Hand-over after the visit to the clinic group. They fit above-knee amputees in their own workshops and lease the legs out, so every repair lands on their own benches. They want a complete above-knee prosthetic leg: a thigh socket, a knee whose resistance a processor sets from step to step, a shin and a foot. They take 3,000 a year.

What they need:
- Wearers up to 150 kg. The leg must stand a proof load of 4,130 N straight down, and 3 million steps.
- Stairs taken step over step: at least 90 N m of braking with the knee at a right angle.
- Knee bend of at least 120 degrees, for kneeling and for car seats.
- On a hard landing the leg gives at least 5 mm. On a planted foot it turns at least 10 degrees each way.
- With a flat battery the knee still resists bending and can still be straightened.
- First version: right leg, EU 44 shoe, knee axis 565 mm above the floor. Height adjustable by 10 mm each way without cutting anything.
- No wider than 80 mm at knee and calf, to go under trousers.
- 4 kg at most, with the shoe.
- IP67, from -10 to 60 °C.
- 120 hours of use on a charge, and a full charge within 10 hours overnight.

It must work with the modular parts on their shelves:
- 34 mm shin tubes
- the 16 mm inverted pyramid with four M8 set screws
- the socket plate with four M6 screws on a 36 mm square

Fitters want at least 5 degrees of tilt in both planes at socket and foot, set with hex keys. Covers, foot shell and battery must be changeable in the clinic with hand tools.

## Design

**What the wearer does to the leg**

A 150 kg wearer puts 1,500 N on the foot. At push-off this acts up to 158 mm in front of the shin and points at the hip, some 400 mm above the knee. It passes 158 × 400 / 965 = 65 mm ahead of the knee, which gives 98 N m in the straightening direction. Stairs ask for 90 N m the other way. I size the knee for about 108 N m both ways. At the foot joint, 235 mm up, the same line lies 120 mm ahead: 180 N m.

**Oil brakes the knee, and no motor moves it**

Braking 90 N m at 100 degrees a second means absorbing 157 W. A motor and gearbox for that would add mass, and moving the shin would empty any battery that fits here long before 120 hours. The hip can swing the leg, so the knee needs only a brake.

A rotary vane damper would displace 108 N m / 20 MPa = 5.4 ml per radian, and would have to seal along straight edges and corners. A cylinder has round seals, so I choose that.

The bore is 22 mm and the relief valve opens at 200 bar, so the rod pushes with 7.6 kN. Its pin sits 25.5 mm from the knee axis. The lever is 25 mm at 30 degrees of bend, 14.3 mm at 90 and 7.2 mm at 105, which gives 190, 108 and 55 N m. The stroke is 39 mm. The pin passes dead centre near 119 degrees, where braking vanishes. Setting the crank 12 degrees flatter would postpone that, but would move the rod's eye 5 mm back in a deep bend, into the socket adapter.

The cylinder block is milled 7075 with a hardened steel liner. The 8 mm rod pin works in double shear at 7,600 / (2 × 50) = 76 MPa.

**Two valves that hold without current**

One valve sets the resistance to bending, the other to stretching. Solenoids would draw current to hold a setting. I use ground rotary cores with opposed 2.5 mm ports, so oil pressure does not push them sideways. A 10 mm gearmotor turns each one through 110 degrees in 0.12 s at 900 degrees a second. Its 0.03 N m overcomes 20 N of drag at the stem's 1.5 mm radius; the real drag must be measured.

Check valves refill the growing chamber. A sprung reservoir takes the oil that the rod displaces, and its pressure helps the shin forward by only about 1 N m. A 220 mF reserve turns the bending valve to its stance setting if the battery drops out, and a fine one-way bypass in the piston lets the leg stretch.

**Carrying the knee within 80 mm**

A ball bearing for a 12 mm shaft is about 32 mm across, with a static rating near 3 kN. I estimate 4.6 kN on the worse side, so each side gets a full-complement needle bearing, 12 × 16 × 10 mm. The hardened 440C shaft is its race.

The bearings stand inboard of the wall, so the frame thickens there into cheeks of 6.4 mm. The shin is 72 mm wide.

A carbon laminate frame would be lighter. It would need metal bonded in at both knee seats, both lower pivots and the tube clamp, with every load passing through glue. I take a gravity die casting in A356-T6 round a sand core, with these places cast on and then bored. It costs mass.

At 125 degrees the milled 7075 knee head first squeezes two polyurethane pads by 1.5 mm, then lands on ledges of the frame. At full stretch the piston squeezes a ring and meets the gland.

**From knee to thigh**

The pyramid is 13.6 mm square at its narrowest, with its corners turned to 17.5 mm. At the foot joint 180 N m gives 180,000 / 400 = 450 MPa there at every step, far above what aluminium endures. Both pyramids are 420 steel at 48 HRC. The upper one has a square tenon in the knee head, drawn down by four M5 screws.

The socket adapter is forged titanium, because its set screws load the metal beside their holes hard. The socket is a copolyester sheet drawn over a model of the limb. Screws straight through plastic would creep loose, so a forged 7075 cup is bonded inside. Its feet pass the socket's floor, and the screws clamp metal only.

**Shin tube and foot joint**

The 34 mm tube is 7075 with a 29 mm bore, opened to 30 mm for the receiver below it. Just above the receiver about 160 N m gives 160,000 / 1,520 = 105 MPa. It slides 40 to 73 mm into the clamp and is set at 60, so the leg can grow by 20 mm or shrink by 13. Strain gauges inside the steel receiver below it read load and ankle moment.

The foot joint is a 20 mm shaft that slides and turns in two lined bushes, 55.5 mm apart. About 195 N m puts 3.5 kN on each, or 12 MPa. A rubber ring springs the 6 mm of travel. I estimate that it closes at 4,600 N. A vane between two polyurethane pads centres the twist and meets solid lands at 15 degrees.

The foot has two tapered leaves of forged, hardened and shot-peened 42CrMo4. Forging gives the taper and the thick screw head in one piece. Carbon leaves would be lighter.

**Water, current and leads**

A charging socket is a hole that water finds, so a coil behind a plastic cover on the calf takes the charge. The pack holds 3.6 V × 7 Ah = 25 Wh.

The main board sits in a sealed tray at the front of the shin, and its leads leave through potted grommets. The motor leads run in clips and loop where the damper rocks. A thermistor on the block warns at 70 °C of oil heat; at 80 °C both valves park at a safe resistance.

The shin's covers, the tray and its lid are injection moulded, and most rubber parts compression moulded. Pins, valves and rod are turned, hardened and ground.

**Building it and opening it again**

The damper is filled and closed on the bench, then pinned to the knee head. The knee bearings, tray and battery go into the frame first, then the damper, the knee shaft and the lower pivots. Covers and pivot caps follow on a sealant that peels. Tube, foot and socket come last.

A fitter draws the tube out of its clamp and unplugs it there. The foot shell snaps over the heel leaf. The battery comes out only after the damper, which is the price of placing it at the front.

**Against the brief**

- Proof load 4,130 N: to be tested.
- 3 million steps: missed for now, and to be tested. The cheeks, the needle bearings, the metal round the adapter's set screws, which its bevel and wider pocket thin, and the gland's thread are the places to watch. That thread takes the extension stop's pull, and I estimate that it passes its fatigue limit if a hot damper loses the gland's preload. That would drop the wearer, so padded ledges on the frame's cheeks must end the stretch instead, under a knee head widened past its rubber cover; their load on the casting has to be worked out.
- 90 N m at a right angle: 108 N m by calculation; the frame that carries it is to be tested.
- 120 degrees of bend: met, 125 at any lean the pocket allows. With the socket leaning back by the full 7.8 degrees, a square lower edge on the adapter would run 0.2 mm into the rod's eye, and kneeling could bend the rod. A 3.5 mm bevel clears the eye by 0.3 mm, and the frame's ledges end the bend before the leaning socket reaches the damper or the shin. There is no useful braking near 119.
- 5 mm on a hard landing: there are 6 mm of travel, but the ring may need 4,600 N to close; to be tested, and a softer rubber must go in if it gives less than 5. 10 degrees of turn: there is room for 15, but the ring alone takes 11 N m at 10; what the pads add has to be worked out.
- Flat battery: provided for; to be tested.
- First version: met, a right leg in an EU 44 shoe. Height: met, 565 mm, with 20 mm up and 13 mm down against 10 each way.
- 80 mm width: met, 72 mm.
- 4 kg: missed. I allotted 4.05 kg to the pieces, and now estimate 4.65 kg with the shoe; the cast frame and steel leaves are the main reasons. The leaves must become carbon, at a higher price: their 75 cm³ or so weigh 0.6 kg in steel, and about 0.15 kg in a thicker laminate. Frame and shoe must shed the other 0.2 kg; how has to be worked out.
- IP67 and -10 to 60 °C: to be tested.
- 120 hours: 25 Wh against 24 Wh at an average of 0.2 W. That leaves no reserve, and a cold pack will fall short: missed in the cold, otherwise to be tested. The electronics must therefore sleep while the wearer sits, with the bending valve left at its stance setting; a pack at -10 °C must still show whether that saves enough.
- Charge within 10 hours: 7 Ah at 1 A takes 7 hours and a tail, which must finish before a timer ends the charge at 8; to be tested.
- Modular parts: met, with a 34 mm tube, 16 mm pyramids held by four M8 hex set screws each, and four M6 screws on a 36 mm square. Tilt: met, 7.8 degrees in either plane alone and 5 in both at once. With both planes tilted the pyramid's corner would meet a 26 mm pocket at about 4.5 degrees in each, so both pockets are 27 mm wide: with 5 degrees in each plane the corner reaches 38.8 × sin(13 + 7.1) = 13.3 mm from the axis. That leaves a set screw 4.7 mm of thread in the receiver's wall. Tightening to 15 N m loads it with about 9.4 kN, and the 180 N m at the foot add at most 180,000 / 33 = 5.5 kN. Over 74 mm² of thread that is 200 MPa, which the hardened screw and receiver bear easily.
- Clinic repairs: met for covers and foot shell. Changing the battery means taking the damper out, which is still to be tried with a clinic's tools; if they don't do, the pack must get a way out past the damper.
- A left leg would put the angle sensor's window in the more loaded cheek, which must then be sized again.
- 3,000 a year: casting, forging and moulding are chosen for such numbers; the makers must still be asked for capacity and tool costs.

The model that follows doesn't yet have the new extension stop, the carbon leaves, the lighter frame and shoe or the electronics' sleep. That stop and the misses in weight and running time hold up its release; the rest must be settled before delivery.

design.py (build123d, millimetres) builds the pieces and their assembly, and ends with product, the parts list, where each made piece names the folder of its shop programs. Its other words: bodies: what moves as one, the first standing still; joins: how the copies of a body hold; joints: a tree, each at 0 in the pose drawn; after: joints that move first; holds_by: the pair that keeps a setting, or hand, or load; stops: copies that meet at the end of a range; loops: pins that close a linkage; springs: their two ends; order: each copy with the way it comes from, and how far; show: about six seconds of the product at work; stands: false if it is held, hung or bolted down; bends: pressed aside as the other moves; in_place: wound, tied or threaded where it sits; carries: the load of its use; yearly: how many are made in a year; spec: the ratings, loads, sizes and flows of such a product; turn: leaves its place by turning; drives: what moves each axis; harnesses: wires and cables with their ends, holds and runs, cut to length. Part 1 of 4:

FILE: design.py
"""Transfemoral prosthetic leg: socket, microprocessor hydraulic knee, sensor tube, shock and torsion foot."""
import functools
import math
from collections import namedtuple

from build123d import *


# ---------------------------------------------------------------- turned profiles
Turned = namedtuple("Turned", "outside inside grooves", defaults=((), ()))  # points (d, z[, arc radius]) from below; grooves (d, z0, z1[, root radius])
Thread = namedtuple("Thread", "d pitch start end")  # from the mouth or tip
LEAD_IN, PRESS = 0.3, 0.03


def stepped(z, steps, way, edge):
    points = []
    for k, (d, end) in enumerate(steps):
        proud = [d > 0 and (not 0 <= j < len(steps) or way * (d - steps[j][0]) > 2 * edge + 0.1) for j in (k - 1, k + 1)]
        points += [(d - way * 2 * edge, z), (d, z + edge)] if proud[0] and edge else [(d, z)]
        points += [(d, end - edge), (d - way * 2 * edge, end)] if proud[1] and edge else [(d, end)]
        z = end
    return points


def shaft(z, *steps, edge=LEAD_IN):
    """Outside diameters (d, up to z) from z on, with a chamfer on each proud corner."""
    return stepped(z, steps, 1, edge)


def bore(z, *steps, edge=LEAD_IN):
    """Inside diameters (d, up to z) from z on; d = 0 is solid."""
    return stepped(z, steps, -1, edge)


# ---------------------------------------------------------------- axes
KNEE_HEIGHT = 565
KNEE_BENT, KNEE_RANGE = 90, 125  # the bend ends before a socket that leans back meets damper or shin
CRANK, CRANK_ANGLE = 25.5, 57  # rod pin, behind and under the knee axis; a flatter crank would drive the rod into the socket adapter
PIN_Y, PIN_Z = CRANK * math.cos(math.radians(CRANK_ANGLE)), -CRANK * math.sin(math.radians(CRANK_ANGLE))
PIVOT_Y, PIVOT_Z = 11.5, -154
DAMPER_LENGTH, DAMPER_LEAN = math.hypot(PIN_Y - PIVOT_Y, PIN_Z - PIVOT_Z), math.degrees(math.atan2(PIN_Y - PIVOT_Y, PIN_Z - PIVOT_Z))
ROD_OUT = math.hypot(-PIN_Z - PIVOT_Y, PIN_Y - PIVOT_Z) - DAMPER_LENGTH
ROD_IN = DAMPER_LENGTH - math.hypot(PIVOT_Y, PIVOT_Z) + CRANK
ANKLE_Z = -339.5  # foot of the lower dome, under the knee axis
ANKLE_TRAVEL, ANKLE_TWIST = 6, 15

# ---------------------------------------------------------------- shin frame and its covers (origin on the knee axis)
FRAME_END = -248
# z, half width, front, rear, widest line, fullness in front and behind, angle and height of the side crease
SHIN = [
    (FRAME_END, 20.5, -21, 21.5, 0, 2.2, 2.2, 78, 0.3),
    (-224, 22.5, -23, 26, 1, 2.25, 2.4, 80, 0.5),
    (-195, 25, -25.5, 34.5, 3, 2.3, 2.6, 80, 0.6),
    (-165, 28.5, -29, 45, 5, 2.3, 2.6, 78, 0.7),
    (-135, 33.5, -34, 50.5, 5, 2.25, 2.6, 75, 0.7),
    (-101, 35.5, -42, 51.5, 3, 2.3, 2.7, 68, 0.7),
    (-69, 36, -46, 49, 1, 2.45, 2.8, 56, 0.7),
    (-47, 36, -46.5, 42, 0, 2.5, 3, 48, 0.5),
    (-26, 36, -45.5, 30, 0, 2.5, 3.3, 44, 0),
    (-12, 35.7, -44, 23, 0, 2.5, 3.5, 44, 0),
    (0, 35.5, -42, 21, 0, 2.5, 3.5, 44, 0),
    (6, 35.3, -39, 20, 0, 2.5, 3.5, 44, 0),
    (10, 35, -34, 18, 0, 2.5, 3.4, 44, 0),
    (12, 34.6, -27, 16.5, 0, 2.5, 3.2, 44, 0),
    (14, 34, -19, 15, 0, 2.5, 3, 44, 0),
    (16.5, 32.3, -13, 11.5, 0, 2.6, 3, 44, 0),
    (18, 29.5, -8, 7, 0, 2.8, 3, 44, 0),
]
COVER_WALL, SEAM, BEVEL_W, BEVEL_H = 1.6, 0.3, 1.8, 1.1
SEAM_W, SEAM_DEPTH, CAP_SEAM_END, GUARD_SEAM_Z = 0.7, 0.35, -12, -100
# The room inside the frame
ROOM_FLOOR = -192
ROOM = [
    (ROOM_FLOOR, 21.3, -21.8, 31.4, 3.2, 2.3, 2.6, 80, 0.6),
    (-165, 24.8, -25.3, 41.2, 5, 2.3, 2.6, 78, 0.7),
    (-135, 30.5, -30.5, 47, 5, 2.2, 2.6, 75, 0.7),
    (-101, 31.2, -38.5, 47.5, 3, 2.35, 2.7, 68, 0.7),
    (-69, 31.6, -43, 44.5, 1, 2.45, 2.8, 56, 0.7),
    (-47, 31.3, -42.2, 37.5, 0, 2.5, 3, 48, 0.5),
    (-26, 29.5, -41.2, 25.5, 0, 2.6, 3.3, 44, 0),
    (-12, 28.5, -39.7, 19, 0, 2.7, 3.5, 44, 0),
    (0, 28, -37.7, 17, 0, 2.7, 3.5, 44, 0),
    (22, 26, -33, 15, 0, 2.7, 3.5, 44, 0),
]
REAR_EDGE = [(22, -8), (16, -18), (11.5, -34), (13, -52), (23, -71), (35, -84), (41, -101), (47, -114), (56, -118)]  # (y, z)
SWEPT_EDGE = [(-40, -26), (-31, -32), (-24, -41), (-14, -58), (-3, -75), (11, -97), (22, -110), (36, -110), (48, -96)]
SWEPT_RUN_OUT = [(20, -112), (27, -123), (33, -140)]  # the bright edge runs on past the guard, and fades on the calf
HORN_EDGE = [(-38, -12), (-34, -4), (-30, -1.5), (-25, -5), (-19, -14), (-9, -22), (5, -24), (24, -19)]
SHIELD_HALF, SHIELD_WAIST, SHIELD_END = 24.5, -27, -47.5  # the knee cap's tongue
FRAME_TOP, EAR_R = -1, 15.5
HEAD_GAP, HEAD_SWEEP = 23.8, 26.6  # half width and radius of the opening for the knee head
KNEE_BOSS_R, KNEE_BOSS_X, KNEE_SEAT_D, CAST_STOCK = 14, 18.2, 20, 1.2
# Each boss flares into a thick cheek, which clears the head's tail and the valve motors, and runs out on the calf
FLARE_X, FLARE_R, FLARE_FOOT_R, FLARE_RISE, CHEEK_X = 24.2, 19, 26, 25, 28
CHEEK = [(CHEEK_X, FLARE_FOOT_R), (CHEEK_X, -41), (29.2, -47), (30, -66), (32, -105)]  # (x, z)
CAP_RECESS_D, CAP_SEAT_X = 26.6, 32.2
LEAD_SLOT_W, LEAD_SLOT_X, LEAD_WINDOW = 5.6, 27.3, (-21, -41)  # room for the angle sensor's lead and plug
# Flexion stops: the head's flange squeezes a pad on each side, then lands on a ledge of the frame
FLEXED = Rot(KNEE_BENT - KNEE_RANGE, 0, 0)
STOP_X, STOP_NEAR, STOP_FAR, STOP_BACK, STOP_GUSSET, STOP_CORE_D = 19.2, 20, 35, 10, 32, 4
STOP_PAD, STOP_PAD_T, STOP_PROUD = 5.5, 8, 1.5
PIVOT_BOSS_R, PIVOT_BOSS_X, PIVOT_RECESS_D, PIVOT_RECESS_X = 10.5, 21.7, 15.5, 29.3
PIVOT_SEAT = Thread(14, 1, PIVOT_RECESS_X, PIVOT_BOSS_X)
TUBE_D, TUBE_IN, TUBE_END, TUBE_CORE_D = 34, 60, -310, 31.5  # the 34 mm modular tube slides 40 to 73 into its clamp
TUBE_TOP = FRAME_END + TUBE_IN
DRAIN_HOLE_D, DRAIN_HOLES = 4, [(x, ROOM_FLOOR + 1.6) for x in (-14, 14)]
LUG_Y, LUG_SCREWS, LUG_R, LUG_HALF, LUG_SEAT_X, LUG_RECESS_D = 22.5, (-239.5, -226.5), 6.8, 10.5, 6, 10.6  # tube clamp: two screws at 7 N m hold 7 kN by friction
SLIT_W, SLIT_TOP, RELIEF_LENGTH = 3.2, -217, 24
PINCH = Thread(6, 1, SLIT_W / 2, LUG_HALF)

# ---------------------------------------------------------------- charging receiver on the calf
CHARGER_LEAN = 15
CHARGER = Plane((0, 39.5, -164), x_dir=(-1, 0, 0), z_dir=Vector(0, 1, 0).rotate(Axis.X, -CHARGER_LEAN))
CHARGER_R, CHARGER_EAR_R, CHARGER_SCREW, CHARGER_H, CHARGER_WALL = 19.5, 5.5, 22.5, 4.4, 1.6
WINDOW_D, CHARGER_PAD, GASKET_T = 32, 4.5, 0.8
GASKET_L = 50.6  # it ends short of the cover's gate mark
COIL_D, COIL_H, CHARGER_RING_H = 30, 2.5, 0.4  # a ring on the cover centres the charger over the coil
COIL_Z = GASKET_T + CHARGER_H - CHARGER_WALL - COIL_H

# ---------------------------------------------------------------- electronics
TRAY = Plane((0, -20, -134), x_dir=(-1, 0, 0), z_dir=Vector(0, 1, 0).rotate(Axis.X, 5))
TRAY_L, TRAY_TOP_W, TRAY_END_W, TRAY_R, TRAY_H, TRAY_WALL = 66, 45, 32, 4, 10, 1.5
TRAY_SCREW, TRAY_EAR_D, TRAY_EAR_H, TRAY_BOSS_R, TRAY_BOSS_L = 37, 7, 2, 4, (17, 9)
BOARD_Z, BOARD_T, BOARD_GAP, BOARD_END_GAP = 4, 1, 2.2, 7
BOARD_HOLES, POST_D, POST_L, POST_HOLE_D = [(15.5, 14), (-12, -15)], 4.4, 6.8, 1.6
BEEPER_AT, VENT_D, MEMBRANE_D, MEMBRANE_T = (-10, -5.2), 4, 9, 0.3
TOP_LEADS = {"angle": 15.5, "extension": 6.8, "battery": -4.3, "flexion": -14.4}
END_LEADS = {"tube": 7, "coil": -7}
LEAD_Z, GROMMET_W, GROMMET_L, GROMMET_BORE = 6.6, 4.6, 3, 2.2
CELL_D, CELL_PITCH, PACK_L, PACK_Y, PACK_END = 19, 18.4, 68, -28.3, -86
CRADLE_HALF, CRADLE_BACK, CRADLE_TOP, CRADLE_FLOOR = 21, -25.7, -42, 2.5
CLIP_X, CLIP_Y, CLIP_Z, CLIP_W, CLIP_L, CLIP_BORE, CLIP_MOUTH = 22.2, CRADLE_BACK - 1.6, -77, 4.6, 6, 2, 1.4  # a lip each side grips the motor's lead
SMALL_BOARD_T, ANGLE_BOARD_D, LOAD_BOARD_D = 0.8, 17, 26

# ---------------------------------------------------------------- knee head and its shaft
HUB_R, HUB_HALF = 17, 16.3
FLANGE_Y, HEAD_TOP, FLANGE_HALF, FLANGE_CROWN, FLANGE_SHOULDER, FLANGE_END = 8, 22, 23, 25.8, 16.4, -32
TAIL_HALF, TAIL_Z, TAIL_END, TAIL_BLEND, TAIL_BEVEL = 26.8, -25.5, -34.5, 3.3, 4  # the flange widens where it lands on the flexion stops
BOSS_CLEAR_R = KNEE_BOSS_R + 0.8
FORK_W, FORK_FLOOR, ROD_PIN_D, ROD_PIN_L = 12.4, -12.3, 8, 44
ROD_PIN = Turned(shaft(-ROD_PIN_L / 2, (ROD_PIN_D - 0.02, FORK_W / 2 + 1), (ROD_PIN_D + PRESS, ROD_PIN_L / 2), edge=0.5))  # f7 for the lined bush; only its last end is tight
DOME_CROWN, DOME_HALF, DOME_EDGE, DOME_END = 25, 22.5, 16.2, 195
KNEE_SHAFT_D, SHAFT_HALF, SHAFT_FLAT, SHAFT_FLAT_L, CUP_D, CUP_L = 12, 27.3, 5.3, 8, 8, 5
HUB_BORE = KNEE_SHAFT_D + 0.02  # the pyramid's screws close it by 0.01
SHAFT_LOCK = Thread(5, 0.8, HUB_R, SHAFT_FLAT)  # under the head cover
# The pyramid's square tenon lies in a pocket of the head; four screws at 7 N m draw it onto the floor with 30 kN
TENON_W, TENON_R, TENON_FLOOR, TENON_PLAY, TENON_GAP, TENON_SCREWS, TENON_SEAT_Y, TENON_RECESS_D = 27, 4, 14, 0.04, 0.1, 19, -4.5, 9
MAGNET_D, MAGNET_H = 6, 2.5
WASHER_D, WASHER_T, WASHER_X, SEAL_SEAT_D, SEAL_SEAT_X = 20, 1.5, 15.1, 23.6, 15.5  # washer and O-ring lie in a recess on each side of the head
BEARING_OD, BEARING_L, BEARING_X, NEEDLE_D, NEEDLES, CUP_WALL = 16, 10, 17, 1.5, 28, 0.5  # HN1210, full complement
INSERT_X, INSERT_END, ANGLE_BOARD_X = WASHER_X + WASHER_T + 0.1, 27.3, 30.8
KNEE_SHAFT = Turned(shaft(-SHAFT_HALF, (KNEE_SHAFT_D - 0.01, SHAFT_HALF), edge=0.5), bore(-SHAFT_HALF, (6, SHAFT_HALF - CUP_L), (CUP_D, SHAFT_HALF), edge=0))
MAGNET_CUP = Turned(shaft(0, (CUP_D - 0.05, CUP_L)), bore(0, (0, CUP_L - MAGNET_H), (MAGNET_D + 0.1, CUP_L), edge=0))
KNEE_INSERT = Turned(shaft(INSERT_X, (25, KNEE_BOSS_X), (KNEE_SEAT_D + 0.04, INSERT_END), edge=0.5), bore(INSERT_X, (BEARING_OD - 0.02, INSERT_END)))
KNEE_PIVOT_CAP = Turned(shaft(29.4, (KNEE_SEAT_D - 0.06, CAP_SEAT_X))[:2] + [(KNEE_SEAT_D - 0.06, CAP_SEAT_X), (26, CAP_SEAT_X), (26, 33.5), (9, 34.9, 60)],
                        bore(29.4, (ANGLE_BOARD_D + 0.5, ANGLE_BOARD_X), (0, 32), (3, 34.9), edge=0))
CAP_BOSS_D, CAP_DISH_D, CAP_DISH_X = 7.5, 14, 33.4

# ---------------------------------------------------------------- pyramids and receivers (modular prosthetic pyramid, 16 mm)
DOME_R, NECK_D, PYRAMID_AF, PYRAMID_H, PYRAMID_TAPER, SCREW_LEVEL = 28.5, 17.5, 16, 11.5, 8, 6.3
ROOT_R, NECK_R = 2.8, 1.5  # blends at the foot of the faces and of the neck
POCKET_D, SEAT_D, POCKET_H, SET_SCREW_D = 27, 32, 13.5, 8  # room to tilt by 5 degrees in both planes at once


def dome_drop(d):
    """How far the dome at diameter d lies under the pyramid's root."""
    return math.sqrt(DOME_R**2 - NECK_D**2 / 4) - math.sqrt(DOME_R**2 - d**2 / 4)


def dome(d):
    blend_d = (NECK_D + 2 * NECK_R) * DOME_R / (DOME_R + NECK_R)
    blend_top = NECK_R * math.sqrt(1 - (blend_d / 2 / DOME_R) ** 2) - dome_drop(blend_d)
    return [(d, -dome_drop(d)), (blend_d, -dome_drop(blend_d), DOME_R), (NECK_D, blend_top, -NECK_R), (NECK_D, PYRAMID_H - 0.8), (NECK_D - 1.6, PYRAMID_H)]


POCKET = [(SEAT_D, -dome_drop(SEAT_D)), (POCKET_D, -dome_drop(POCKET_D), DOME_R), (POCKET_D, POCKET_H), (0, POCKET_H)]
MOUTH = POCKET[0][1]
SCREW_TIP = PYRAMID_AF / 2 - (PYRAMID_H - SCREW_LEVEL) * math.tan(math.radians(PYRAMID_TAPER))
SET_SCREWS = [Rot(0, 0, turn) * Pos(SCREW_TIP, 0, SCREW_LEVEL) * Rot(0, 90 + PYRAMID_TAPER, 0) for turn in (0, 90, 180, 270)]
UPPER_ROOT = 28.5  # root of the upper pyramid, from the knee axis
PYRAMID_BASE, TENON_END, UPPER_DOME_D = HEAD_TOP - UPPER_ROOT, TENON_FLOOR - UPPER_ROOT, 35.5
UPPER_PYRAMID = Turned([(UPPER_DOME_D, TENON_END)] + dome(UPPER_DOME_D))
TENON_TAPPED = Thread(5, 0.8, TENON_END, TENON_END + 7.8)
ADAPTER_W, ADAPTER_BEVEL, PLATE_W, PLATE_R, PLATE_Z, PLATE_T, SCALLOP_R = 40, 3.5, 52, 8, 21.5, 5, 7.2  # the bevel clears rod eye and knee head when the socket leans
ADAPTER_BORE = POCKET[:2] + [(POCKET_D, PLATE_Z + PLATE_T)]  # bored through to save weight
FOUR_HOLE = 36  # four-hole socket plate, M6
LOWER_ROOT = ANKLE_Z + dome_drop(44)
RECEIVER_D, BEAD_D, BEAD_TOP, SPIGOT_D, SPIGOT_TOP, GAUGE_BORE, WAIST_D, WAIST_TOP, LOAD_BOARD_Z = 36.5, 40.5, 17, 30, 76, 24, 28, 40, 60
RECEIVER = Turned([(35, MOUTH), (RECEIVER_D, MOUTH + 2), (RECEIVER_D, 9.5), (BEAD_D - 2, 9.5), (BEAD_D, 10.5), (BEAD_D, 12.5), (TUBE_D, BEAD_TOP, 6), (SPIGOT_D + 0.07, BEAD_TOP), (SPIGOT_D + 0.07, SPIGOT_TOP - 1.5), (SPIGOT_D - 1, SPIGOT_TOP)],
                  POCKET + bore(BEAD_TOP - 1, (0, BEAD_TOP), (GAUGE_BORE, LOAD_BOARD_Z), (LOAD_BOARD_D + 0.3, SPIGOT_TOP), edge=0)[1:], [(WAIST_D, TUBE_END - LOWER_ROOT, WAIST_TOP)])
GAUGE_W, GAUGE_L, GAUGE_T, GAUGE_Z, MOMENT_GAUGE_W, MOMENT_GAUGE_Z = 7, 10, 0.3, 26, 5, 13.5
THERMISTOR_W, THERMISTOR_L, THERMISTOR_T, THERMISTOR_X = 3, 6, 1.5, 24.5  # on the block, under the flexion valve's outlet
TUBE_BORE, TUBE_SEAT_L, BUNG_L, BUNG_WALL, BUNG_LEAD = 29, 58, 8, 3, (4, -7)
TUBE = Turned(shaft(TUBE_END, (TUBE_D - 0.04, TUBE_TOP), edge=0.4), bore(TUBE_END, (SPIGOT_D, TUBE_END + TUBE_SEAT_L), (TUBE_BORE, TUBE_TOP), edge=0))
TUBE_BUNG = Turned([(TUBE_BORE - 0.4, -BUNG_L), (TUBE_BORE + 0.8, 2 - BUNG_L), (TUBE_BORE + 1, 0)], [(TUBE_BORE - 2 * BUNG_WALL + 1, -BUNG_L), (TUBE_BORE - 2 * BUNG_WALL, -BUNG_WALL), (0, -BUNG_WALL), (0, 0)])

# ---------------------------------------------------------------- damper (origin on the lower pivot)
BARREL_D, BARREL_END, BARREL_TOP, CYLINDER_D, LINER_SEAT_D, LINER_SEAT_TOP = 29, -18.5, 98.5, 22, 25, 37.5
SEAL_BORE, SEAL_LEAD = 25.3, 30  # each O-ring passes its thread freely, and a cone leads it into its bore
WING_END, WING_TOP, WING_R, VALVE_X = 17, 53, 7.5, 21.5
VALVES = [(VALVE_X, 0), (-VALVE_X, 0)]  # flexion, extension
TRUNNION_HALF, TRUNNION_END, BUSH_OD, TRUNNION_BUSH_L = 20.5, -9.5, 10, 6
TRUNNION_TAPPED = Thread(8, 0.75, TRUNNION_HALF, 13.4)
FILLER_Y, FILLER_R, REAM_ROOM = 19, 6, 0.6
RESERVOIR_TOP, RETURN_Z, CHAMBER_FLOOR, FLEXION_PORT_Z, LINER_END, EXTENSION_PORT_Z, LINER_TOP = 18.8, 22, 30, 31.7, 33.5, 39.2, 85.2
GALLERY_D, OUTLET_D, PLUG_D, PLUG_L, PLUG_SEAT, CORD, STEM_CORD, LIP_SQUEEZE = 3, 4, 4, 2.5, 2.7, 1.5, 1, 0.5
CARTRIDGE_D, CARTRIDGE_L, CARTRIDGE_TOP, CARTRIDGE_PORT_D, CARTRIDGES, REFILL_Z = 5.5, 8, 27, 4.3, [(3.6, -6.5), (-3.6, -6.5)], 27
SLEEVE_D, SLEEVE_END, SLEEVE_TOP, CORE_D, PORT_D, PORT_Z, STEM_D, TANG_T, TANG_Z, CORE_TOP = 8.5, 26, 45, 5, 2.5, 35.3, 3, 1.57, 54, 58.2
CORE_PLAY, CORE_COLLAR, DRAIN_D, DRAIN_Z = 0.012, 45.3, 1, 44.4  # the drain keeps the working pressure off the stem
SLEEVE_RELIEF_D, SLEEVE_FIT = 5.2, (31.2, 39.5)  # the bore is relieved under both pressed lands, so that they cannot pinch the core
# The encoder counts from a stop between core and sleeve, where the valve is shut: a cam on the core's collar meets a lug on the sleeve
HOME_LUG_X, HOME_LUG_TOP, HOME_CAM_D, HOME_CAM_R, HOME_SPARE = 2.8, 46.2, 7.6, 2.7, 10
NOTCH_W, NOTCH_R, NOTCH_OFFSET, NOTCH_ANGLE, VALVE_SHUT = 0.8, 2.3, 0.38, -30, 110  # a tapering notch trails each port, and meters the stance flow from 60 to 95 degrees
GLAND_THREAD, CAP_THREAD = Thread(27, 1, BARREL_TOP, 91.5), Thread(24, 1, BARREL_END, BARREL_END + 5.5)
VALVE_THREAD, VALVE_TAPPED, FILL_THREAD = Thread(10, 1, WING_TOP, 46.5), Thread(10, 1, WING_TOP, 45), Thread(8, 1, WING_TOP, 44)
# Cross drillings: mouth, way in, length
GALLERIES = [((side * (VALVE_X + WING_R), 0, RETURN_Z), (-side, 0, 0), VALVE_X + WING_R - 1) for side in (1, -1)] + [
    ((VALVE_X + WING_R, 0, FLEXION_PORT_Z), (-1, 0, 0), 19), ((-VALVE_X - WING_R, 0, EXTENSION_PORT_Z), (1, 0, 0), 18),
    ((0, FILLER_Y + FILLER_R, RETURN_Z), (0, -1, 0), FILLER_Y + FILLER_R - 1), ((0, FILLER_Y + FILLER_R, EXTENSION_PORT_Z), (0, -1, 0), 13)]
LINER_MOUTH_D, CONE_L = 23.4, 2  # cones lead the piston seal into the liner's lower end, clear of the ports, and the rod into its seal
LINER = Turned(shaft(LINER_END, (LINER_SEAT_D + 0.05, LINER_SEAT_TOP), edge=0.2)[:-1] + shaft(LINER_SEAT_TOP, (24.2, LINER_TOP), edge=0.2)[1:],
               [(LINER_MOUTH_D, LINER_END), (CYLINDER_D, LINER_END + CONE_L)] + bore(LINER_END, (CYLINDER_D, LINER_TOP), edge=0.2)[2:])
LINER_PORT_Z = 82.2  # the piston covers the ports in the last degrees, and so cushions the stop
ROD_D, ROD_L, EYE_R, EYE_W, EYE_NECK, EYE_L, PISTON_H = 10, 66, 8.5, 12, 12, 19, 10
ROD_FOOT, ROD_HEAD = Thread(8, 1, -PISTON_H, -2), Thread(8, 1, ROD_L + 10, ROD_L + 2)
EYE_TAPPED, EYE_DRILLED = 11.2, 13
PISTON_TOP = DAMPER_LENGTH - EYE_L - ROD_L
ROD_COLLAR_D, ROD_COLLAR_H, ROD_SHOULDER_D = 12, 2, 9.2  # at relief pressure 140 MPa on the bronze piston, 470 MPa on the hardened eye
ROD = Turned(shaft(ROD_FOOT.start, (ROD_FOOT.d, 0), edge=0.5)[:2] + shaft(ROD_FOOT.start, (ROD_FOOT.d, 0), (ROD_COLLAR_D, ROD_COLLAR_H), (ROD_D - 0.03, ROD_L), edge=0.2)[2:-2]
             + [(ROD_D - 0.03, ROD_L - CONE_L), (ROD_SHOULDER_D, ROD_L), (ROD_HEAD.d, ROD_L)] + shaft(ROD_L, (ROD_HEAD.d, ROD_HEAD.start), edge=0.5)[2:],
             (), [(6.6, ROD_FOOT.end, 0, 1), (6.6, ROD_L, ROD_HEAD.end, 1)])
PISTON = Turned(shaft(-PISTON_H, (CYLINDER_D - 0.08, 0)), bore(-PISTON_H, (ROD_FOOT.d, 0), edge=0), [(18.6, -6, -3)])
BYPASS_D, BYPASS_L, BYPASS_Y, RELIEF_BAR = 2.5, 6, 7.1, 200
# Extension stop: the piston squeezes a ring that a steel washer backs, and meets the gland when the knee is straight
GLAND_END, STOP_RING_D, STOP_RING_BORE, STOP_RING_H, STOP_SEAT, BACKING_T = 83.2, 19, 13.5, 3.4, 86.2, 1.5
ROD_SEAL_D, ROD_SEAL_H, ROD_SEAL_TOP, GUIDE_D, GUIDE_Z, WIPER_D, WIPER_H, WIPER_LIP, WIPER_Z = 16, 4, 92.2, 12, 93.2, 16, 3, 4.5, 101.2
GLAND_NECK, GLAND_TOP, GLAND_AF, GLAND_FLAT_H = 92, 104.5, 27, 4
GLAND = Turned(shaft(GLAND_END, (CYLINDER_D - 0.05, LINER_TOP), (SEAL_BORE - 0.06, GLAND_NECK), (GLAND_THREAD.d, BARREL_TOP + 0.2), (BARREL_D, GLAND_TOP)),
               bore(GLAND_END, (STOP_RING_D, STOP_SEAT + BACKING_T), (ROD_SEAL_D, ROD_SEAL_TOP), (ROD_D + 0.3, GUIDE_Z), (GUIDE_D, WIPER_Z), (WIPER_D, GLAND_TOP)), [(22.9, 86.5, 88.5), (25.4, BARREL_TOP - 1.8, BARREL_TOP + 0.2)])
BACKING_WASHER = Turned([(STOP_RING_D + 0.05, 0)] + shaft(0, (STOP_RING_D + 0.05, BACKING_T))[2:], bore(0, (ROD_D + 0.5, BACKING_T), edge=0))  # it also closes the rod seal's groove
OIL_RATIO = (ROD_D / CYLINDER_D) ** 2  # reservoir travel for each millimetre of the rod
RESERVOIR_Z, RESERVOIR_H, SPRING_SEAT, SPRING_FLOOR, SPRING_BORE, CAP_KEY = 6.5, 10, -2, BARREL_END + 2.5, 17.5, 5  # 1.9 ml are in reserve with the knee straight
SETTING_BOSS_D, SETTING_THREAD = 8, Thread(4, 0.7, -RESERVOIR_H, -3.4)  # a screw through the cap holds the piston at its mark until the fill plug is in
RESERVOIR_PISTON = Turned(shaft(-RESERVOIR_H, (CYLINDER_D - 0.1, 0)),  # with room for its hard coat
                          bore(-RESERVOIR_H, (SETTING_THREAD.d, SETTING_THREAD.end), (SETTING_THREAD.d - SETTING_THREAD.pitch, SPRING_SEAT), (0, 0), edge=0), [(19.6, -4, -2)])
RESERVOIR_CAP = Turned(shaft(BARREL_END, (CAP_THREAD.d, CAP_THREAD.end), edge=0.6), bore(BARREL_END, (CAP_KEY, SPRING_FLOOR), (SPRING_BORE, CAP_THREAD.end), edge=0))
SPRING_WIRE, SPRING_D, SPRING_COILS, SPRING_FREE, SPRING_FITTED = 2.2, 17, 4.5, 34.5, RESERVOIR_Z + SPRING_SEAT - SPRING_FLOOR  # 3 to 6 bar on the oil: it refills the cylinder and helps the shin forward
VALVE_SLEEVE = Turned(shaft(SLEEVE_END, (SLEEVE_D + PRESS, SLEEVE_TOP), edge=0.5)[:-1] + shaft(SLEEVE_TOP - 0.2, (SLEEVE_D - 0.2, HOME_LUG_TOP), edge=0.2)[1:],
                      bore(SLEEVE_END, (SLEEVE_RELIEF_D, SLEEVE_FIT[0]), (CORE_D, SLEEVE_FIT[1]), (SLEEVE_RELIEF_D, HOME_LUG_TOP), edge=0), [(7, 30, 40.7)])
VALVE_CORE = Turned(shaft(28, (CORE_D - CORE_PLAY, CORE_COLLAR), (HOME_CAM_D, VALVE_THREAD.end - 0.05), (STEM_D - 0.04, CORE_TOP), edge=0.2), bore(28, (3.2, 37.5), (2, DRAIN_Z + 0.6), (0, CORE_TOP), edge=0))
MOTOR_D, MOTOR_Z, MOTOR_L, MOTOR_SHAFT_D, MOTOR_SHAFT_L, MOTOR_FLAT = 10, 65, 32, 2, 6, 0.8
CAN_D, CAN_Z, CAN_TOP, STEM_SEAL_D, STEM_SEAL_H = 13, WING_TOP + 1, 105, 4.6, 1.3
CAN_SLOT_W, CAN_SLOT_H = 2.4, 1.5  # a four-peg driver tightens the housing from above
MOTOR_HOUSING = Turned(shaft(VALVE_THREAD.end, (VALVE_THREAD.d, CAN_Z), (CAN_D, CAN_TOP)),
                       bore(VALVE_THREAD.end, (STEM_SEAL_D, VALVE_THREAD.end + STEM_SEAL_H), (STEM_D + 0.1, 54.4), (7, MOTOR_Z), (MOTOR_D + 0.1, CAN_TOP), edge=0), [(8.5, CAN_Z - 2.5, CAN_Z - 0.5)])
COUPLER_D, COUPLER_END, COUPLER_TOP, COUPLER_SLOT, COUPLER_SCREW_Z, TANG_ROOM = 6, 54.7, 64.4, 1.59, 60.9, 0.5
COUPLER = Turned(shaft(COUPLER_END, (COUPLER_D, COUPLER_TOP)), bore(COUPLER_END, (MOTOR_SHAFT_D, COUPLER_TOP), edge=0))
WELL_D, WELL_H, LEAD_LEAN = 6, 2.5, 45  # the lead's wires are etched, and potted in a well of the cap; they leave it leaning forward, under the sweep of the head's tail
MOTOR_CAP = Turned(shaft(CAN_TOP - 3.5, (MOTOR_D + 0.7, CAN_TOP), (CAN_D, CAN_TOP + 1), edge=0) + [(WELL_D + 3, CAN_TOP + WELL_H)],
                   [(7.5, CAN_TOP - 3.5), (GROMMET_BORE, CAN_TOP - 1), (GROMMET_BORE, CAN_TOP), (WELL_D - 0.5, CAN_TOP), (WELL_D, CAN_TOP + WELL_H)])
LOWER_INSERT_X, INSERT_FLOOR, INSERT_KEY, PIN_COLLAR_D, PIN_TOP, PIN_KEY = 21.5, 27.7, 5, 12.7, 27.4, 4
INSERT_THREAD = PIVOT_SEAT._replace(start=LOWER_INSERT_X, end=PIVOT_RECESS_X + 0.4)  # screwed in until the damper has no side play
LOWER_INSERT = Turned(shaft(LOWER_INSERT_X, (INSERT_THREAD.d, INSERT_THREAD.end), edge=0.6), bore(LOWER_INSERT_X, (BUSH_OD, INSERT_FLOOR), (INSERT_KEY, INSERT_THREAD.end), edge=0))
PIN_THREAD = TRUNNION_TAPPED._replace(start=TRUNNION_TAPPED.end + 0.8, end=TRUNNION_HALF - 1.1)  # 11 N m draw the collar onto the block with 8 kN, so that it stays shut at relief pressure
LOWER_PIN = Turned(shaft(PIN_THREAD.start, (PIN_THREAD.d, TRUNNION_HALF), edge=0.5)[:2] + shaft(PIN_THREAD.start, (PIN_THREAD.d, TRUNNION_HALF), (PIN_COLLAR_D, LOWER_INSERT_X - 0.1), (ROD_PIN_D - 0.03, PIN_TOP), edge=0.1)[2:],
                   bore(PIN_THREAD.start, (PIN_KEY, PIN_TOP), edge=0), [(7, PIN_THREAD.end, TRUNNION_HALF)])
LOWER_CAP = Turned([(INSERT_KEY - 0.1, INSERT_FLOOR + 0.2), (INSERT_KEY - 0.1, INSERT_THREAD.end), (15, INSERT_THREAD.end), (15, 30.9), (13.4, 31.7, 0.8)])

# ---------------------------------------------------------------- ankle unit (origin at the root of its pyramid)
COLLAR_TOP, COLLAR_END, HOUSING_TOP, HOUSING_FLANGE, VANE_TOP, HOUSING_END = -10, -20.5, -37, -45, -101, -122
ANKLE_SHAFT_D, COLLAR_BORE, RING_BORE, ANKLE_BUSH_OD, ANKLE_BUSH_L, SHOULDER_R = 20, 21, 40, 23, 15, 1.5
SLEEVE_NECK_D, SLEEVE_NECK_TOP, RING_PILOT = 34, -24, 1.5  # the housing rises inside the ring, and so parts the bushes
HUB_END = SLEEVE_NECK_TOP + ANKLE_TRAVEL
DOG_D, DOG_W, DOG_AF, DOG_H, DOG_TOP = 17.5, 13.2, 9, 4, VANE_TOP + ANKLE_TRAVEL + 0.5
ANKLE_BOLT = Thread(6, 1, VANE_TOP - DOG_H, VANE_TOP + 10.5)
ANKLE_SHAFT = Turned(shaft(ANKLE_BOLT.start, (DOG_D, DOG_TOP), (ANKLE_SHAFT_D - 0.03, HUB_END), (COLLAR_BORE + 0.05, COLLAR_TOP))[:-2]
                     + [(COLLAR_BORE + 0.05, COLLAR_TOP - SHOULDER_R), (COLLAR_BORE + 0.05 + 2 * SHOULDER_R, COLLAR_TOP, -SHOULDER_R)] + shaft(COLLAR_TOP, (44, 0))[:2] + dome(44),
                     bore(ANKLE_BOLT.start, (ANKLE_BOLT.d, ANKLE_BOLT.end), (5, ANKLE_BOLT.end + 3), (0, PYRAMID_H), edge=0))
ANKLE_COLLAR = Turned(shaft(COLLAR_END - RING_PILOT, (RING_BORE - 0.4, COLLAR_END), (55.5, 0), edge=0.5)[:-2] + [(55.5, -17.5), (45, COLLAR_TOP, 8.5)],
                      bore(COLLAR_END - RING_PILOT, (SLEEVE_NECK_D + 2, HUB_END), (COLLAR_BORE, COLLAR_TOP))[:-2] + bore(HUB_END, (COLLAR_BORE, COLLAR_TOP), edge=SHOULDER_R)[-2:])
RING_WAIST = (HOUSING_TOP + COLLAR_END) / 2 - 1
# In 60 Shore A the ring gives 2.8 mm at 1800 N and reaches the stop at 4600 N; keyed to collar and housing by its studs, it takes 1.1 N m a degree
RING_PRELOAD, STUDS, STUD_R, STUD_D, STUD_H, STUD_ROOM = 0.4, 12, 23.3, 5, 3, 3.3
KEY_PIN_D, KEY_PIN_L, KEY_PIN_X, KEY_PIN_IN = 3, 10, 16, 3.5  # it keys the collar to the shaft
RING_END, RING_TOP = HOUSING_TOP - RING_PRELOAD, COLLAR_END + RING_PRELOAD
ANKLE_RING = Turned([(53, RING_END), (63.5, RING_WAIST - 1, 14), (62.7, RING_WAIST), (63.5, RING_WAIST + 1), (53, RING_TOP, 14)], bore(RING_END, (RING_BORE, RING_TOP), edge=0))
HOUSING_D, HOUSING_R, HOUSING_BACK, HOUSING_CORNER = 54, 17.5, 22, 4
ANKLE_HOUSING = Turned([(HOUSING_D, HOUSING_END)] + shaft(HOUSING_END, (HOUSING_D, HOUSING_TOP), (RING_BORE - 0.4, HOUSING_TOP + RING_PILOT), (SLEEVE_NECK_D, SLEEVE_NECK_TOP), edge=0.5)[2:],
                       bore(HOUSING_END, (ANKLE_BUSH_OD, SLEEVE_NECK_TOP), edge=0.5))
CHAMBER_D, CHAMBER_W, CHAMBER_CORNER, VANE_D, VANE_W, VANE_H, PAD_L, PAD_H, PAD_BEVEL, END_PLUG_D, END_PLUG_T = 30.6, 26, 2.1, 29.8, 14, 9, 15, 18.5, 1.4, 32, 2
PAD_T, VANE_BEVEL = 6.2, 0.5  # the greased pads press on the vane
END_PLUG = Turned(shaft(0, (END_PLUG_D + 0.09, END_PLUG_T)), bore(0, (4, END_PLUG_T), edge=0))  # the hole vents, drains and takes a puller
BLADE_SCREWS, BLADE_TAPPED, BLADE_DRILLED = [(x, z) for z in (-52.5, -65.5) for x in (-9, 9)], 9.5, 11.2

# ---------------------------------------------------------------- foot (origin on the floor, under the shin)
BLADE_TOP, BLADE_T, BLADE_HEAD_Z, BLADE_NECK_T, BLADE_NECK_Z = 189, 9, 163, 5, 149  # a thick head carries the screw holes
BLADE_BEND_T, BLADE_BEND_Z, BLADE_R, BLADE_SLOPE, BLADE_ARCH_T, TOE_L, TOE_T = 7.7, 112, 64, 7, 6.3, 133, 2.1
BLADE_HALF, BLADE_FLARE, FORGE_DRAFT, FORGE_TILT, TOE_HALF, TOE_SPLIT_W, TOE_SPLIT_L, TOE_ROOT = 14.5, 0.6, 3.2, 45, 14, 3.2, 50, (-72, 4.2)
# The underside of the forefoot spring: y runs to the heel, z points up
ARCH = Plane((0, HOUSING_BACK + BLADE_BEND_T - BLADE_R + BLADE_R * math.sin(math.radians(BLADE_SLOPE)), BLADE_BEND_Z - BLADE_R * math.cos(math.radians(BLADE_SLOPE))),
             x_dir=(1, 0, 0), z_dir=Vector(0, 0, 1).rotate(Axis.X, BLADE_SLOPE))
HEEL_T, HEEL_W, HEEL_FRONT, HEEL_BACK, HEEL_CORNER, HEEL_BOLT_Y = 5.5, 33, -55, 99, 8, -47
HEEL_BOLTS, HEEL_TAPER = [(-8, HEEL_BOLT_Y), (8, HEEL_BOLT_Y)], 2
HEEL_UNDERSIDE = Plane((0, 0, -HEEL_T), x_dir=(1, 0, 0), z_dir=Vector(0, 0, 1).rotate(Axis.X, HEEL_TAPER))
HEEL_TIP_T = HEEL_T - HEEL_BACK * math.tan(math.radians(HEEL_TAPER))
WEDGE_W, WEDGE_FRONT, WEDGE_BACK = 32, 21, 44
FOOTBED, SOLE_T, HEEL_PAD, TOE_PAD, PAD_W = 24, 6, (28, 72), (-158, -114), 44
HEEL_CATCH, HEEL_BEAD, SOLE_DRAIN_D = 3, 0.8, 6  # the shell is levered over the heel spring, whose tip snaps between a ledge and a bead
LAST_INSET, LAST_R, TOE_INSET = 2.5, 1400, 4  # a right foot: its middle line curves inward to the toe
# z, half widths at ball, waist and heel, toe, heel
FOOT = [(FOOTBED + SOLE_T, 44, 38, 34, -182, 88), (40, 43, 37.5, 33.6, -179, 87.5), (48, 41, 37, 33, -164, 86.5), (55, 39, 36, 32.2, -128, 85), (68, 36, 35, 31, -94, 83),
        (86, 32, 33.5, 29.3, -60, 80.5), (104, 29, 31.8, 27.5, -36, 78), (120, 27, 30.8, 26.3, -27, 75.5)]
TOE_GAPS = [(11, -178), (-3, -180), (-15, -176), (-26, -167)]
FOOT_ROOM = [(FOOTBED + SOLE_T - 1, 39.5, 33, 29.6, -175, 82.5), (37, 38.5, 32.5, 29.3, -172, 82), (43, 38, 32.4, 28.9, -160, 81.5), (49, 37, 32.2, 28, -124, 79.5), (63, 31.5, 30.4, 26, -89, 77.5),
             (82, 27, 28.5, 24.4, -55, 75), (102, 24, 26.8, 22.6, -30, 72.5), (121, 22, 25.8, 21.3, -21.5, 70)]

# ---------------------------------------------------------------- shoe
SHOE = [(FOOTBED - 4, 52, 44, 41, -196, 97), (40, 52, 44, 41, -195, 98), (52, 50, 43.5, 41, -187, 98), (60, 48, 43, 40.5, -163, 97.5), (66, 46, 42.5, 40, -132, 97), (80, 42, 41.5, 39.5, -101, 95),
        (98, 38, 40, 38, -70, 92), (118, 35, 38.5, 36, -45, 90), (138, 33, 38, 35, -35, 92), (156, 33, 38, 35, -34, 94)]
SHOE_ROOM = [(FOOTBED - 5, 45.5, 39.5, 35.5, -185, 90), (40, 44.5, 39, 35, -183, 89), (50, 42.5, 38.5, 35, -167, 88.5), (58, 40.5, 37.5, 34.5, -129, 88), (71, 37.5, 36.5, 34, -95, 87),
             (89, 33.5, 35, 32.5, -61, 85), (106, 30.5, 33.5, 30.5, -39, 82), (122, 28.5, 32.5, 29, -31, 81), (140, 28, 33, 29, -28, 85), (158, 28, 33, 29, -28, 87)]
SHOE_SOLE = [(0, 55, 45, 45, -199, 102), (8, 57, 47, 47, -201, 106), (13, 56.5, 46.5, 46.5, -201, 105.5), (17, 55, 45.5, 45, -200, 104), (22, 56.5, 47, 46.5, -201, 105), (34, 55.5, 46.5, 45, -200, 103), (52, 53.5, 46, 43.5, -193, 101)]
SOLE_TREAD = [(-205, 22), (-185, 10), (-150, 2), (-115, 0)]
SOLE_WELT = [(-205, 46), (-190, 42), (-178, 32), (-140, 28), (-80, 29), (-20, 36), (40, 46), (110, 50)]
SHOE_TOPLINE = [(-45, 155), (-33, 152), (-21, 141), (-8, 127), (6, 117), (28, 108), (55, 106), (78, 112), (100, 114)]
MUDGUARD = [(-205, 54), (-175, 51), (-140, 46), (-112, 53), (-84, 74), (-45, 104), (-14, 124), (-6, 112), (-40, 78), (-30, 58), (20, 66), (60, 88), (105, 96)]
TOE_CAP = [(-205, 51), (-178, 46), (-145, 41), (-122, 44), (-104, 38), (-96, 26)]
OVERLAY, LACE_D, AGLET_D, AGLET_L = 1.3, 4, 2.8, 18
HEEL_GROOVES, HEEL_GROOVE, HEEL_GROOVE_LEAN = [(25, 30), (50, 26), (45, 12)], (80, 2.4), 7
HEEL_VENTS, TONGUE_Z, TONGUE_HALF, TONGUE_H = [(48, 74), (55, 77), (62, 80)], 128, 37, 28
EYELET_X, EYELETS, BOW_R = 21, [66, 74, 84, 95, 107, 120], 15
SHOE_TABS = [(-186, 24, 16), (-134, 30, 20)]  # y, width and length of the patches on toe and throat
SHOE_VENTS, SHOE_VENT = [(25, -147), (24, -154), (23, -161)], (4.5, 1.6)
SHOE_BADGE, BADGE_L, BADGE_W, BADGE_LEAN = (8, 97), 40, 18, 20
TONGUE_SEAM = [(-24, 140), (0, 129), (24, 140)]
BUMPER = [(23, 17), (8, 41)]  # half width and height at its foot and top
SOCK, SOCK_T, SOCK_RIBS, SOCK_RIB_H = [FOOT[-2], FOOT[-1], (134, 25, 29.5, 25, -24, 74)], 0.9, 56, 0.5

# ---------------------------------------------------------------- socket (z along the thigh from the knee axis, -y in front)
ANCHOR_END = UPPER_ROOT + PLATE_Z + PLATE_T
SOCKET_END, SOCKET_WALL, LINER_WALL = ANCHOR_END + 0.3, 3.4, 2.5
# A metal cup, bonded into the socket's end, takes the knee's moment to the wall; its four feet pass the floor and stand on the adapter, so that the screws clamp only metal
ANCHOR_WALL, ANCHOR_FLOOR, ANCHOR_TOP, ANCHOR_FOOT_D, ANCHOR_HOLE_D, ANCHOR_BOSS_D, ANCHOR_BOSS_TOP = 2.5, 62, 85, 13.4, 14, 15, 71.5
ANCHOR_TAPPED = Thread(6, 1, ANCHOR_END, ANCHOR_END + 12.5)  # blind, so that the socket keeps its suction

SOCKET = [(SOCKET_END, 31, -31, 31, 0, 4, 4), (75, 35, -39, 32.5, -3, 3.2, 3.4), (105, 44, -54, 35.5, -9, 2.4, 2.6), (145, 56, -69, 43, -13, 2.1, 2.1), (200, 65, -80, 51, -15, 2.1, 2.1),
          (270, 73, -90, 57, -16, 2.1, 2.3), (300, 76, -93, 59, -17, 2.1, 2.4), (318, 78, -95.5, 63.5, -17, 2.1, 2.45), (331, 80.3, -99, 72, -17, 2.1, 2.5), (340, 83.5, -104, 83, -17, 2.1, 2.5)]
BRIM_SLANT, BRIM_FROM, BRIM_FULL = 10, 160, 300  # the brim flares, forms a seat for the ischium behind, and falls toward the groin
BRIM_DROP = SOCKET[-1][1] * math.tan(math.radians(BRIM_SLANT))
LINER_TIP = [(80, 8, -14, 4, -5, 2, 2), (83, 19, -26, 15, -6, 2, 2), (91, 30, -38, 24, -7, 2.1, 2.1), (106, 39, -49, 30, -9, 2.3, 2.3)]
LINER_CUFF, LINER_TOUCH, END_CUP_TOP = 4, 118, 88
AIR_VALVE, AIR_VALVE_D, AIR_VALVE_HOLE, AIR_VALVE_HEAD = Plane((44, -9, 105), z_dir=Vector(1, 0, 0).rotate(Axis.Y, 17)), 12.8, 12, 20

# Screws: head diameter, head height, key
CAP_SCREW = {2: (3.8, 2, 1.5), 3: (5.5, 3, 2.5), 5: (8.5, 5, 4), 6: (10, 6, 5)}  # ISO 4762
BUTTON_SCREW = {3: (5.7, 1.65, 2), 6: (10.5, 3.3, 4)}  # ISO 7380
SUNK_SCREW = {3: (6.72, 1.86, 2), 6: (13.44, 3.72, 4)}  # ISO 10642
CLEARANCE = {2: 2.2, 3: 3.4, 5: 5.5, 6: 6.6}
UP, DOWN = (Align.CENTER, Align.CENTER, Align.MIN), (Align.CENTER, Align.CENTER, Align.MAX)
FAR = 70  # past the side of the leg


# ================================================================ sketches and lofts
def path_edges(points):
    spots = [Vector(p[0] / 2, p[1]) for p in points]
    with BuildLine(mode=Mode.PRIVATE) as path:
        for a, b, p in zip(spots, spots[1:], points[1:]):
            if (a - b).length > 1e-6:
                RadiusArc(a, b, -p[2]) if len(p) > 2 else Line(a, b)
    return list(path.edges())


def half_section(piece):
    """The sketch that a turned piece is revolved from."""
    inside = piece.inside or [(0, piece.outside[0][1]), (0, piece.outside[-1][1])]
    ends = [edge for k in (0, -1) for edge in path_edges([inside[k][:2], piece.outside[k][:2]])]
    with BuildSketch(Plane.XZ) as section:
        make_face(path_edges(piece.outside) + path_edges(inside) + ends)
        for d, low, high, *rounded in piece.grooves:
            with Locations((d / 2, low)):
                (SlotOverall if rounded else Rectangle)(FAR, high - low, align=Align.MIN, mode=Mode.SUBTRACT)
    return section.sketch


def even(rows, count):
    """Rows at even steps, on curves that pass through the given ones and never overshoot them."""
    steps = [math.hypot(b[0] - a[0], max(abs(v - u) for u, v in zip(a[1:6], b[1:6]))) ** 0.6 for a, b in zip(rows, rows[1:])]
    rates = [[(v - u) / h for u, v in zip(a, b)] for a, b, h in zip(rows, rows[1:], steps)]
    slopes = [rates[0], *([2 * p * q / (p + q) if p * q > 0 else 0 for p, q in zip(a, b)] for a, b in zip(rates, rates[1:])), rates[-1]]
    out = []
    for i in range(count):
        s, k = i * sum(steps) / (count - 1), 0
        while k < len(steps) - 1 and s > steps[k]:
            s, k = s - steps[k], k + 1
        t, h = s / steps[k], steps[k]
        out.append([(1 + 2 * t) * (1 - t) ** 2 * a + t * (1 - t) ** 2 * h * p + t * t * (3 - 2 * t) * b + t * t * (t - 1) * h * q for a, b, p, q in zip(rows[k], rows[k + 1], slopes[k], slopes[k + 1])])
    return out


def limb_section(z, half, front, rear, mid, full_front, full_rear, crease=90, ridge=0, slant=0):
    """A section of the shin or thigh: two superellipses, with a crease on each side."""
    def spot(angle, side):
        s, c = math.sin(math.radians(angle)), math.cos(math.radians(angle))
        depth, power = (mid - front, full_front) if c > 0 else (rear - mid, full_rear)
        size = (abs(s) ** power + abs(c) ** power) ** (-1 / power)
        lift = ridge * max(0, 1 - abs(angle - crease) / 24) ** 2
        x = side * (half + lift) * size * s
        return Vector(x, mid - (depth + lift) * size * c, z - slant * x)

    edges = []
    for side, a, b, n in ((1, 0, crease, 5), (1, crease, 180, 8), (-1, 180, crease, 8), (-1, crease, 0, 5)):
        step = (b - a) / n
        ways = [(spot(a + step / 50, side) - spot(a, side)) * 50, (spot(b, side) - spot(b - step / 50, side)) * 50]
        edges.append(Edge.make_spline([spot(a + k * step, side) for k in range(n + 1)], ways, parameters=list(range(n + 1)), scale=False))
    return Wire(edges)


def last_line(y):
    """How far the middle of the foot lies inward of the shin."""
    return LAST_INSET + min(y, 0) ** 2 / (2 * LAST_R)


def foot_section(z, ball, waist, heel, toe, back):
    """A level section of the foot or shoe."""
    stations = [(0, 0), (0.035, 0.52 * ball), (0.13, 0.86 * ball), (0.3, ball), (0.58, waist), (0.82, heel), (0.955, 0.68 * heel), (1, 0)]
    spots = [(toe + f * (back - toe), x) for f, x in stations]
    turns = [0, 0.9, 2, 3.4, 5.4, 7.2, 8.5, 9.5]
    return Wire([Edge.make_spline([Vector(side * x + last_line(y), y, z) for y, x in spots], [Vector(side * 0.62 * ball, 0, 0), Vector(-side * 0.78 * heel, 0, 0)], parameters=turns, scale=False) for side in (1, -1)])


def lofted(rows, section=limb_section, count=18):
    return Solid.make_loft([section(*row) for row in even(rows, count)])


def inside_of(rows, wall):
    """Rows of a limb, one wall further in; under a crown they also sink."""
    out = []
    for k, (z, half, front, rear, *rest) in enumerate(rows):
        a, b = rows[max(k - 1, 0)], rows[min(k + 1, len(rows) - 1)]
        leans = [math.atan2(abs(a[i]) - abs(b[i]), b[0] - a[0]) for i in (1, 2, 3)]
        sink = wall * max(0, math.sin(leans[1]))
        less = [(wall - sink * math.sin(lean)) / math.cos(lean) for lean in leans]
        out.append((z - sink, half - less[0], front + less[1], rear - less[2], *rest))
    return out


@functools.cache
def shin(depth=0):
    """The shin's skin, or what lies so deep under it."""
    return lofted(inside_of(SHIN, depth)[3 if depth else 0:], count=34 if depth else 40)


def side_region(curve, *corners, grow=0):
    """All that lies, seen from the side, within a curve and the corners that close it."""
    with BuildPart(mode=Mode.PRIVATE) as region:
        with BuildSketch(Plane.YZ):
            with BuildLine():
                Spline(*[(y, z - grow) for y, z in curve])
                Polyline((curve[-1][0], curve[-1][1] - grow), *corners, (curve[0][0], curve[0][1] - grow))
            make_face()
        extrude(amount=FAR, both=True)
    return region.part


def shield_region(grow=0):
    """The knee cap's tongue, seen from the front."""
    with BuildPart(mode=Mode.PRIVATE) as region:
        with BuildSketch(Plane.XZ.offset(20)):
            with BuildLine():
                half = SHIELD_HALF + grow
                EllipticalCenterArc((0, SHIELD_WAIST), half, SHIELD_WAIST - SHIELD_END + grow, start_angle=180, arc_size=180)
                Polyline((half, SHIELD_WAIST), (half + 1, 30), (-half - 1, 30), (-half, SHIELD_WAIST))
            make_face()
        extrude(amount=FAR)
    return region.part


def rear_region():
    return side_region(REAR_EDGE, (FAR, REAR_EDGE[-1][1]), (FAR, REAR_EDGE[0][1]))


def swept_region(grow=0):
    return side_region(SWEPT_EDGE, (60, -60), (60, 32), (SWEPT_EDGE[0][0], 32), grow=grow)


def horn_region(grow=0):
    return side_region(HORN_EDGE, (30, 34), (HORN_EDGE[0][0] - 2, 34), grow=grow)


def across(y, z, x=0, side=1):
    """A plane at x whose normal points out of that side of the leg."""
    return Plane((side * x, y, z), x_dir=(0, 1, 0), z_dir=(side, 0, 0))


def charger_outline(grow=0):
    """A disc with two ears, joined by tangents."""
    r, ear = CHARGER_R + grow, CHARGER_EAR_R + grow
    rise = (r - ear) / CHARGER_SCREW
    run = math.sqrt(1 - rise**2)
    with BuildSketch(mode=Mode.PRIVATE) as outline:
        with BuildLine():
            for s in (1, -1):
                ThreePointArc((s * r * run, -r * rise), (s * r, 0), (s * r * run, r * rise))
                ThreePointArc((ear * run, s * (CHARGER_SCREW + ear * rise)), (0, s * (CHARGER_SCREW + ear)), (-ear * run, s * (CHARGER_SCREW + ear * rise)))
                for t in (1, -1):
                    Line((t * r * run, s * r * rise), (t * ear * run, s * (CHARGER_SCREW + ear * rise)))
        make_face()
    return outline.sketch


def tray_outline(inset=0, end_inset=None, radius=None):
    y = TRAY_L / 2 - (inset if end_inset is None else end_inset)
    top, end = ((TRAY_TOP_W + TRAY_END_W) / 4 + s * y * (TRAY_TOP_W - TRAY_END_W) / 2 / TRAY_L - inset for s in (1, -1))
    with BuildSketch(mode=Mode.PRIVATE) as outline:
        Polygon((-end, -y), (end, -y), (top, y), (-top, y), align=None)
        fillet(outline.vertices(), radius or TRAY_R - inset)
    return outline.sketch


STOP_AT = (FLEXED * Pos(0, FLANGE_Y - STOP_BACK, -(STOP_NEAR + STOP_PAD / 2 + STOP_FAR) / 2)).position
STOP_PAD_Y = FLANGE_Y + STOP_PROUD - STOP_PAD_T
CHARGER_SCREWS = [(0, CHARGER_SCREW), (0, -CHARGER_SCREW)]
TRAY_SCREWS = [(0, TRAY_SCREW), (0, -TRAY_SCREW)]
TRAY_TAPPED, TRAY_DRILLED = 5, 6.5
GROMMETS = {name: (x, s * (TRAY_L - TRAY_WALL) / 2) for s, leads in ((1, TOP_LEADS), (-1, END_LEADS)) for name, x in leads.items()}


# ================================================================ shin frame and covers
def bevel(spots, fade=0):
    """The waste of a bevel along an edge of the skin that runs through these places, with the frame on its right."""
    sections = []
    for k, (at, out) in enumerate(spots):
        along = spots[min(k + 1, len(spots) - 1)][0] - spots[max(k - 1, 0)][0]
        into, at = along.cross(out).normalized(), at + out * (fade * (0.4 + 0.6 * k / len(spots)))
        sections.append(Wire.make_polygon([at + into * (w * BEVEL_W) + out * (h * BEVEL_H) for w, h in ((-0.2, -1.2), (1.8, 0.8), (-0.2, 0.8))]))
    return Solid.make_loft(sections)


def on_skin(start, toward):
    """Where a line first meets the shin's skin, and the normal there."""
    return min(shin().find_intersection_points(Axis(start, toward)), key=lambda hit: (hit[0] - Vector(start)).length)


def frame_bevels():
    swept = Edge.make_spline([Vector(FAR, y, z) for y, z in SWEPT_EDGE])
    flank = bevel([on_skin(swept @ (0.012 + 0.83 * k / 23), (-1, 0, 0)) for k in range(24)])
    turns = [math.radians(-4 + 188 * k / 20) for k in range(21)]
    tongue = bevel([on_skin((-(SHIELD_HALF + SEAM) * math.cos(a), -FAR, SHIELD_WAIST - (SHIELD_WAIST - SHIELD_END + SEAM) * math.sin(a)), (0, 1, 0)) for a in turns])
    run_out = Edge.make_spline([Vector(FAR, y, z) for y, z in SWEPT_RUN_OUT])
    calf = bevel([on_skin(run_out @ (k / 7), (-1, 0, 0)) for k in range(8)], BEVEL_H)
    return [flank, flank.mirror(Plane.YZ), calf, calf.mirror(Plane.YZ), tongue]


@functools.cache
def frame_outside():
    with BuildPart() as outside:
        add(shin())
        fillet(outside.edges().group_by(Axis.Z)[0], 1.5)
        add(swept_region() + shield_region(SEAM), mode=Mode.SUBTRACT)  # the covers lie flush
        add(shin(COVER_WALL))
        for waste in frame_bevels():
            add(waste, mode=Mode.SUBTRACT)
        with BuildSketch(across(LUG_Y - LUG_R / 2, sum(LUG_SCREWS) / 2)):
            RectangleRounded(3 * LUG_R, LUG_SCREWS[1] - LUG_SCREWS[0] + 2 * LUG_R, LUG_R)
        extrude(amount=LUG_HALF, both=True, taper=2)
        with Locations(*[across(STOP_AT.Y, STOP_AT.Z, TAIL_HALF, side) for side in (1, -1)]):  # the stops' bosses are cored out under the covers
            Cone(STOP_CORE_D / 2, STOP_CORE_D / 2 + 1.5, 10, align=UP, mode=Mode.SUBTRACT)
    return outside.part


def frame_openings():
    """The open back and top, and the cored hole for the tube."""
    with BuildPart() as openings:
        with BuildSketch(Plane.YZ):
            Polygon((-FAR, FRAME_TOP), (0, FRAME_TOP), (EAR_R, FRAME_TOP), (EAR_R, -25), (FAR, -25), (FAR, 40), (-FAR, 40), align=None)
            Circle(EAR_R, mode=Mode.SUBTRACT)
        extrude(amount=FAR, both=True)
        add(rear_region())
        with Locations((0, 0, FRAME_END - 20)):
            Cylinder(TUBE_CORE_D / 2, ROOM_FLOOR - FRAME_END + 25, align=UP)
    return openings.part
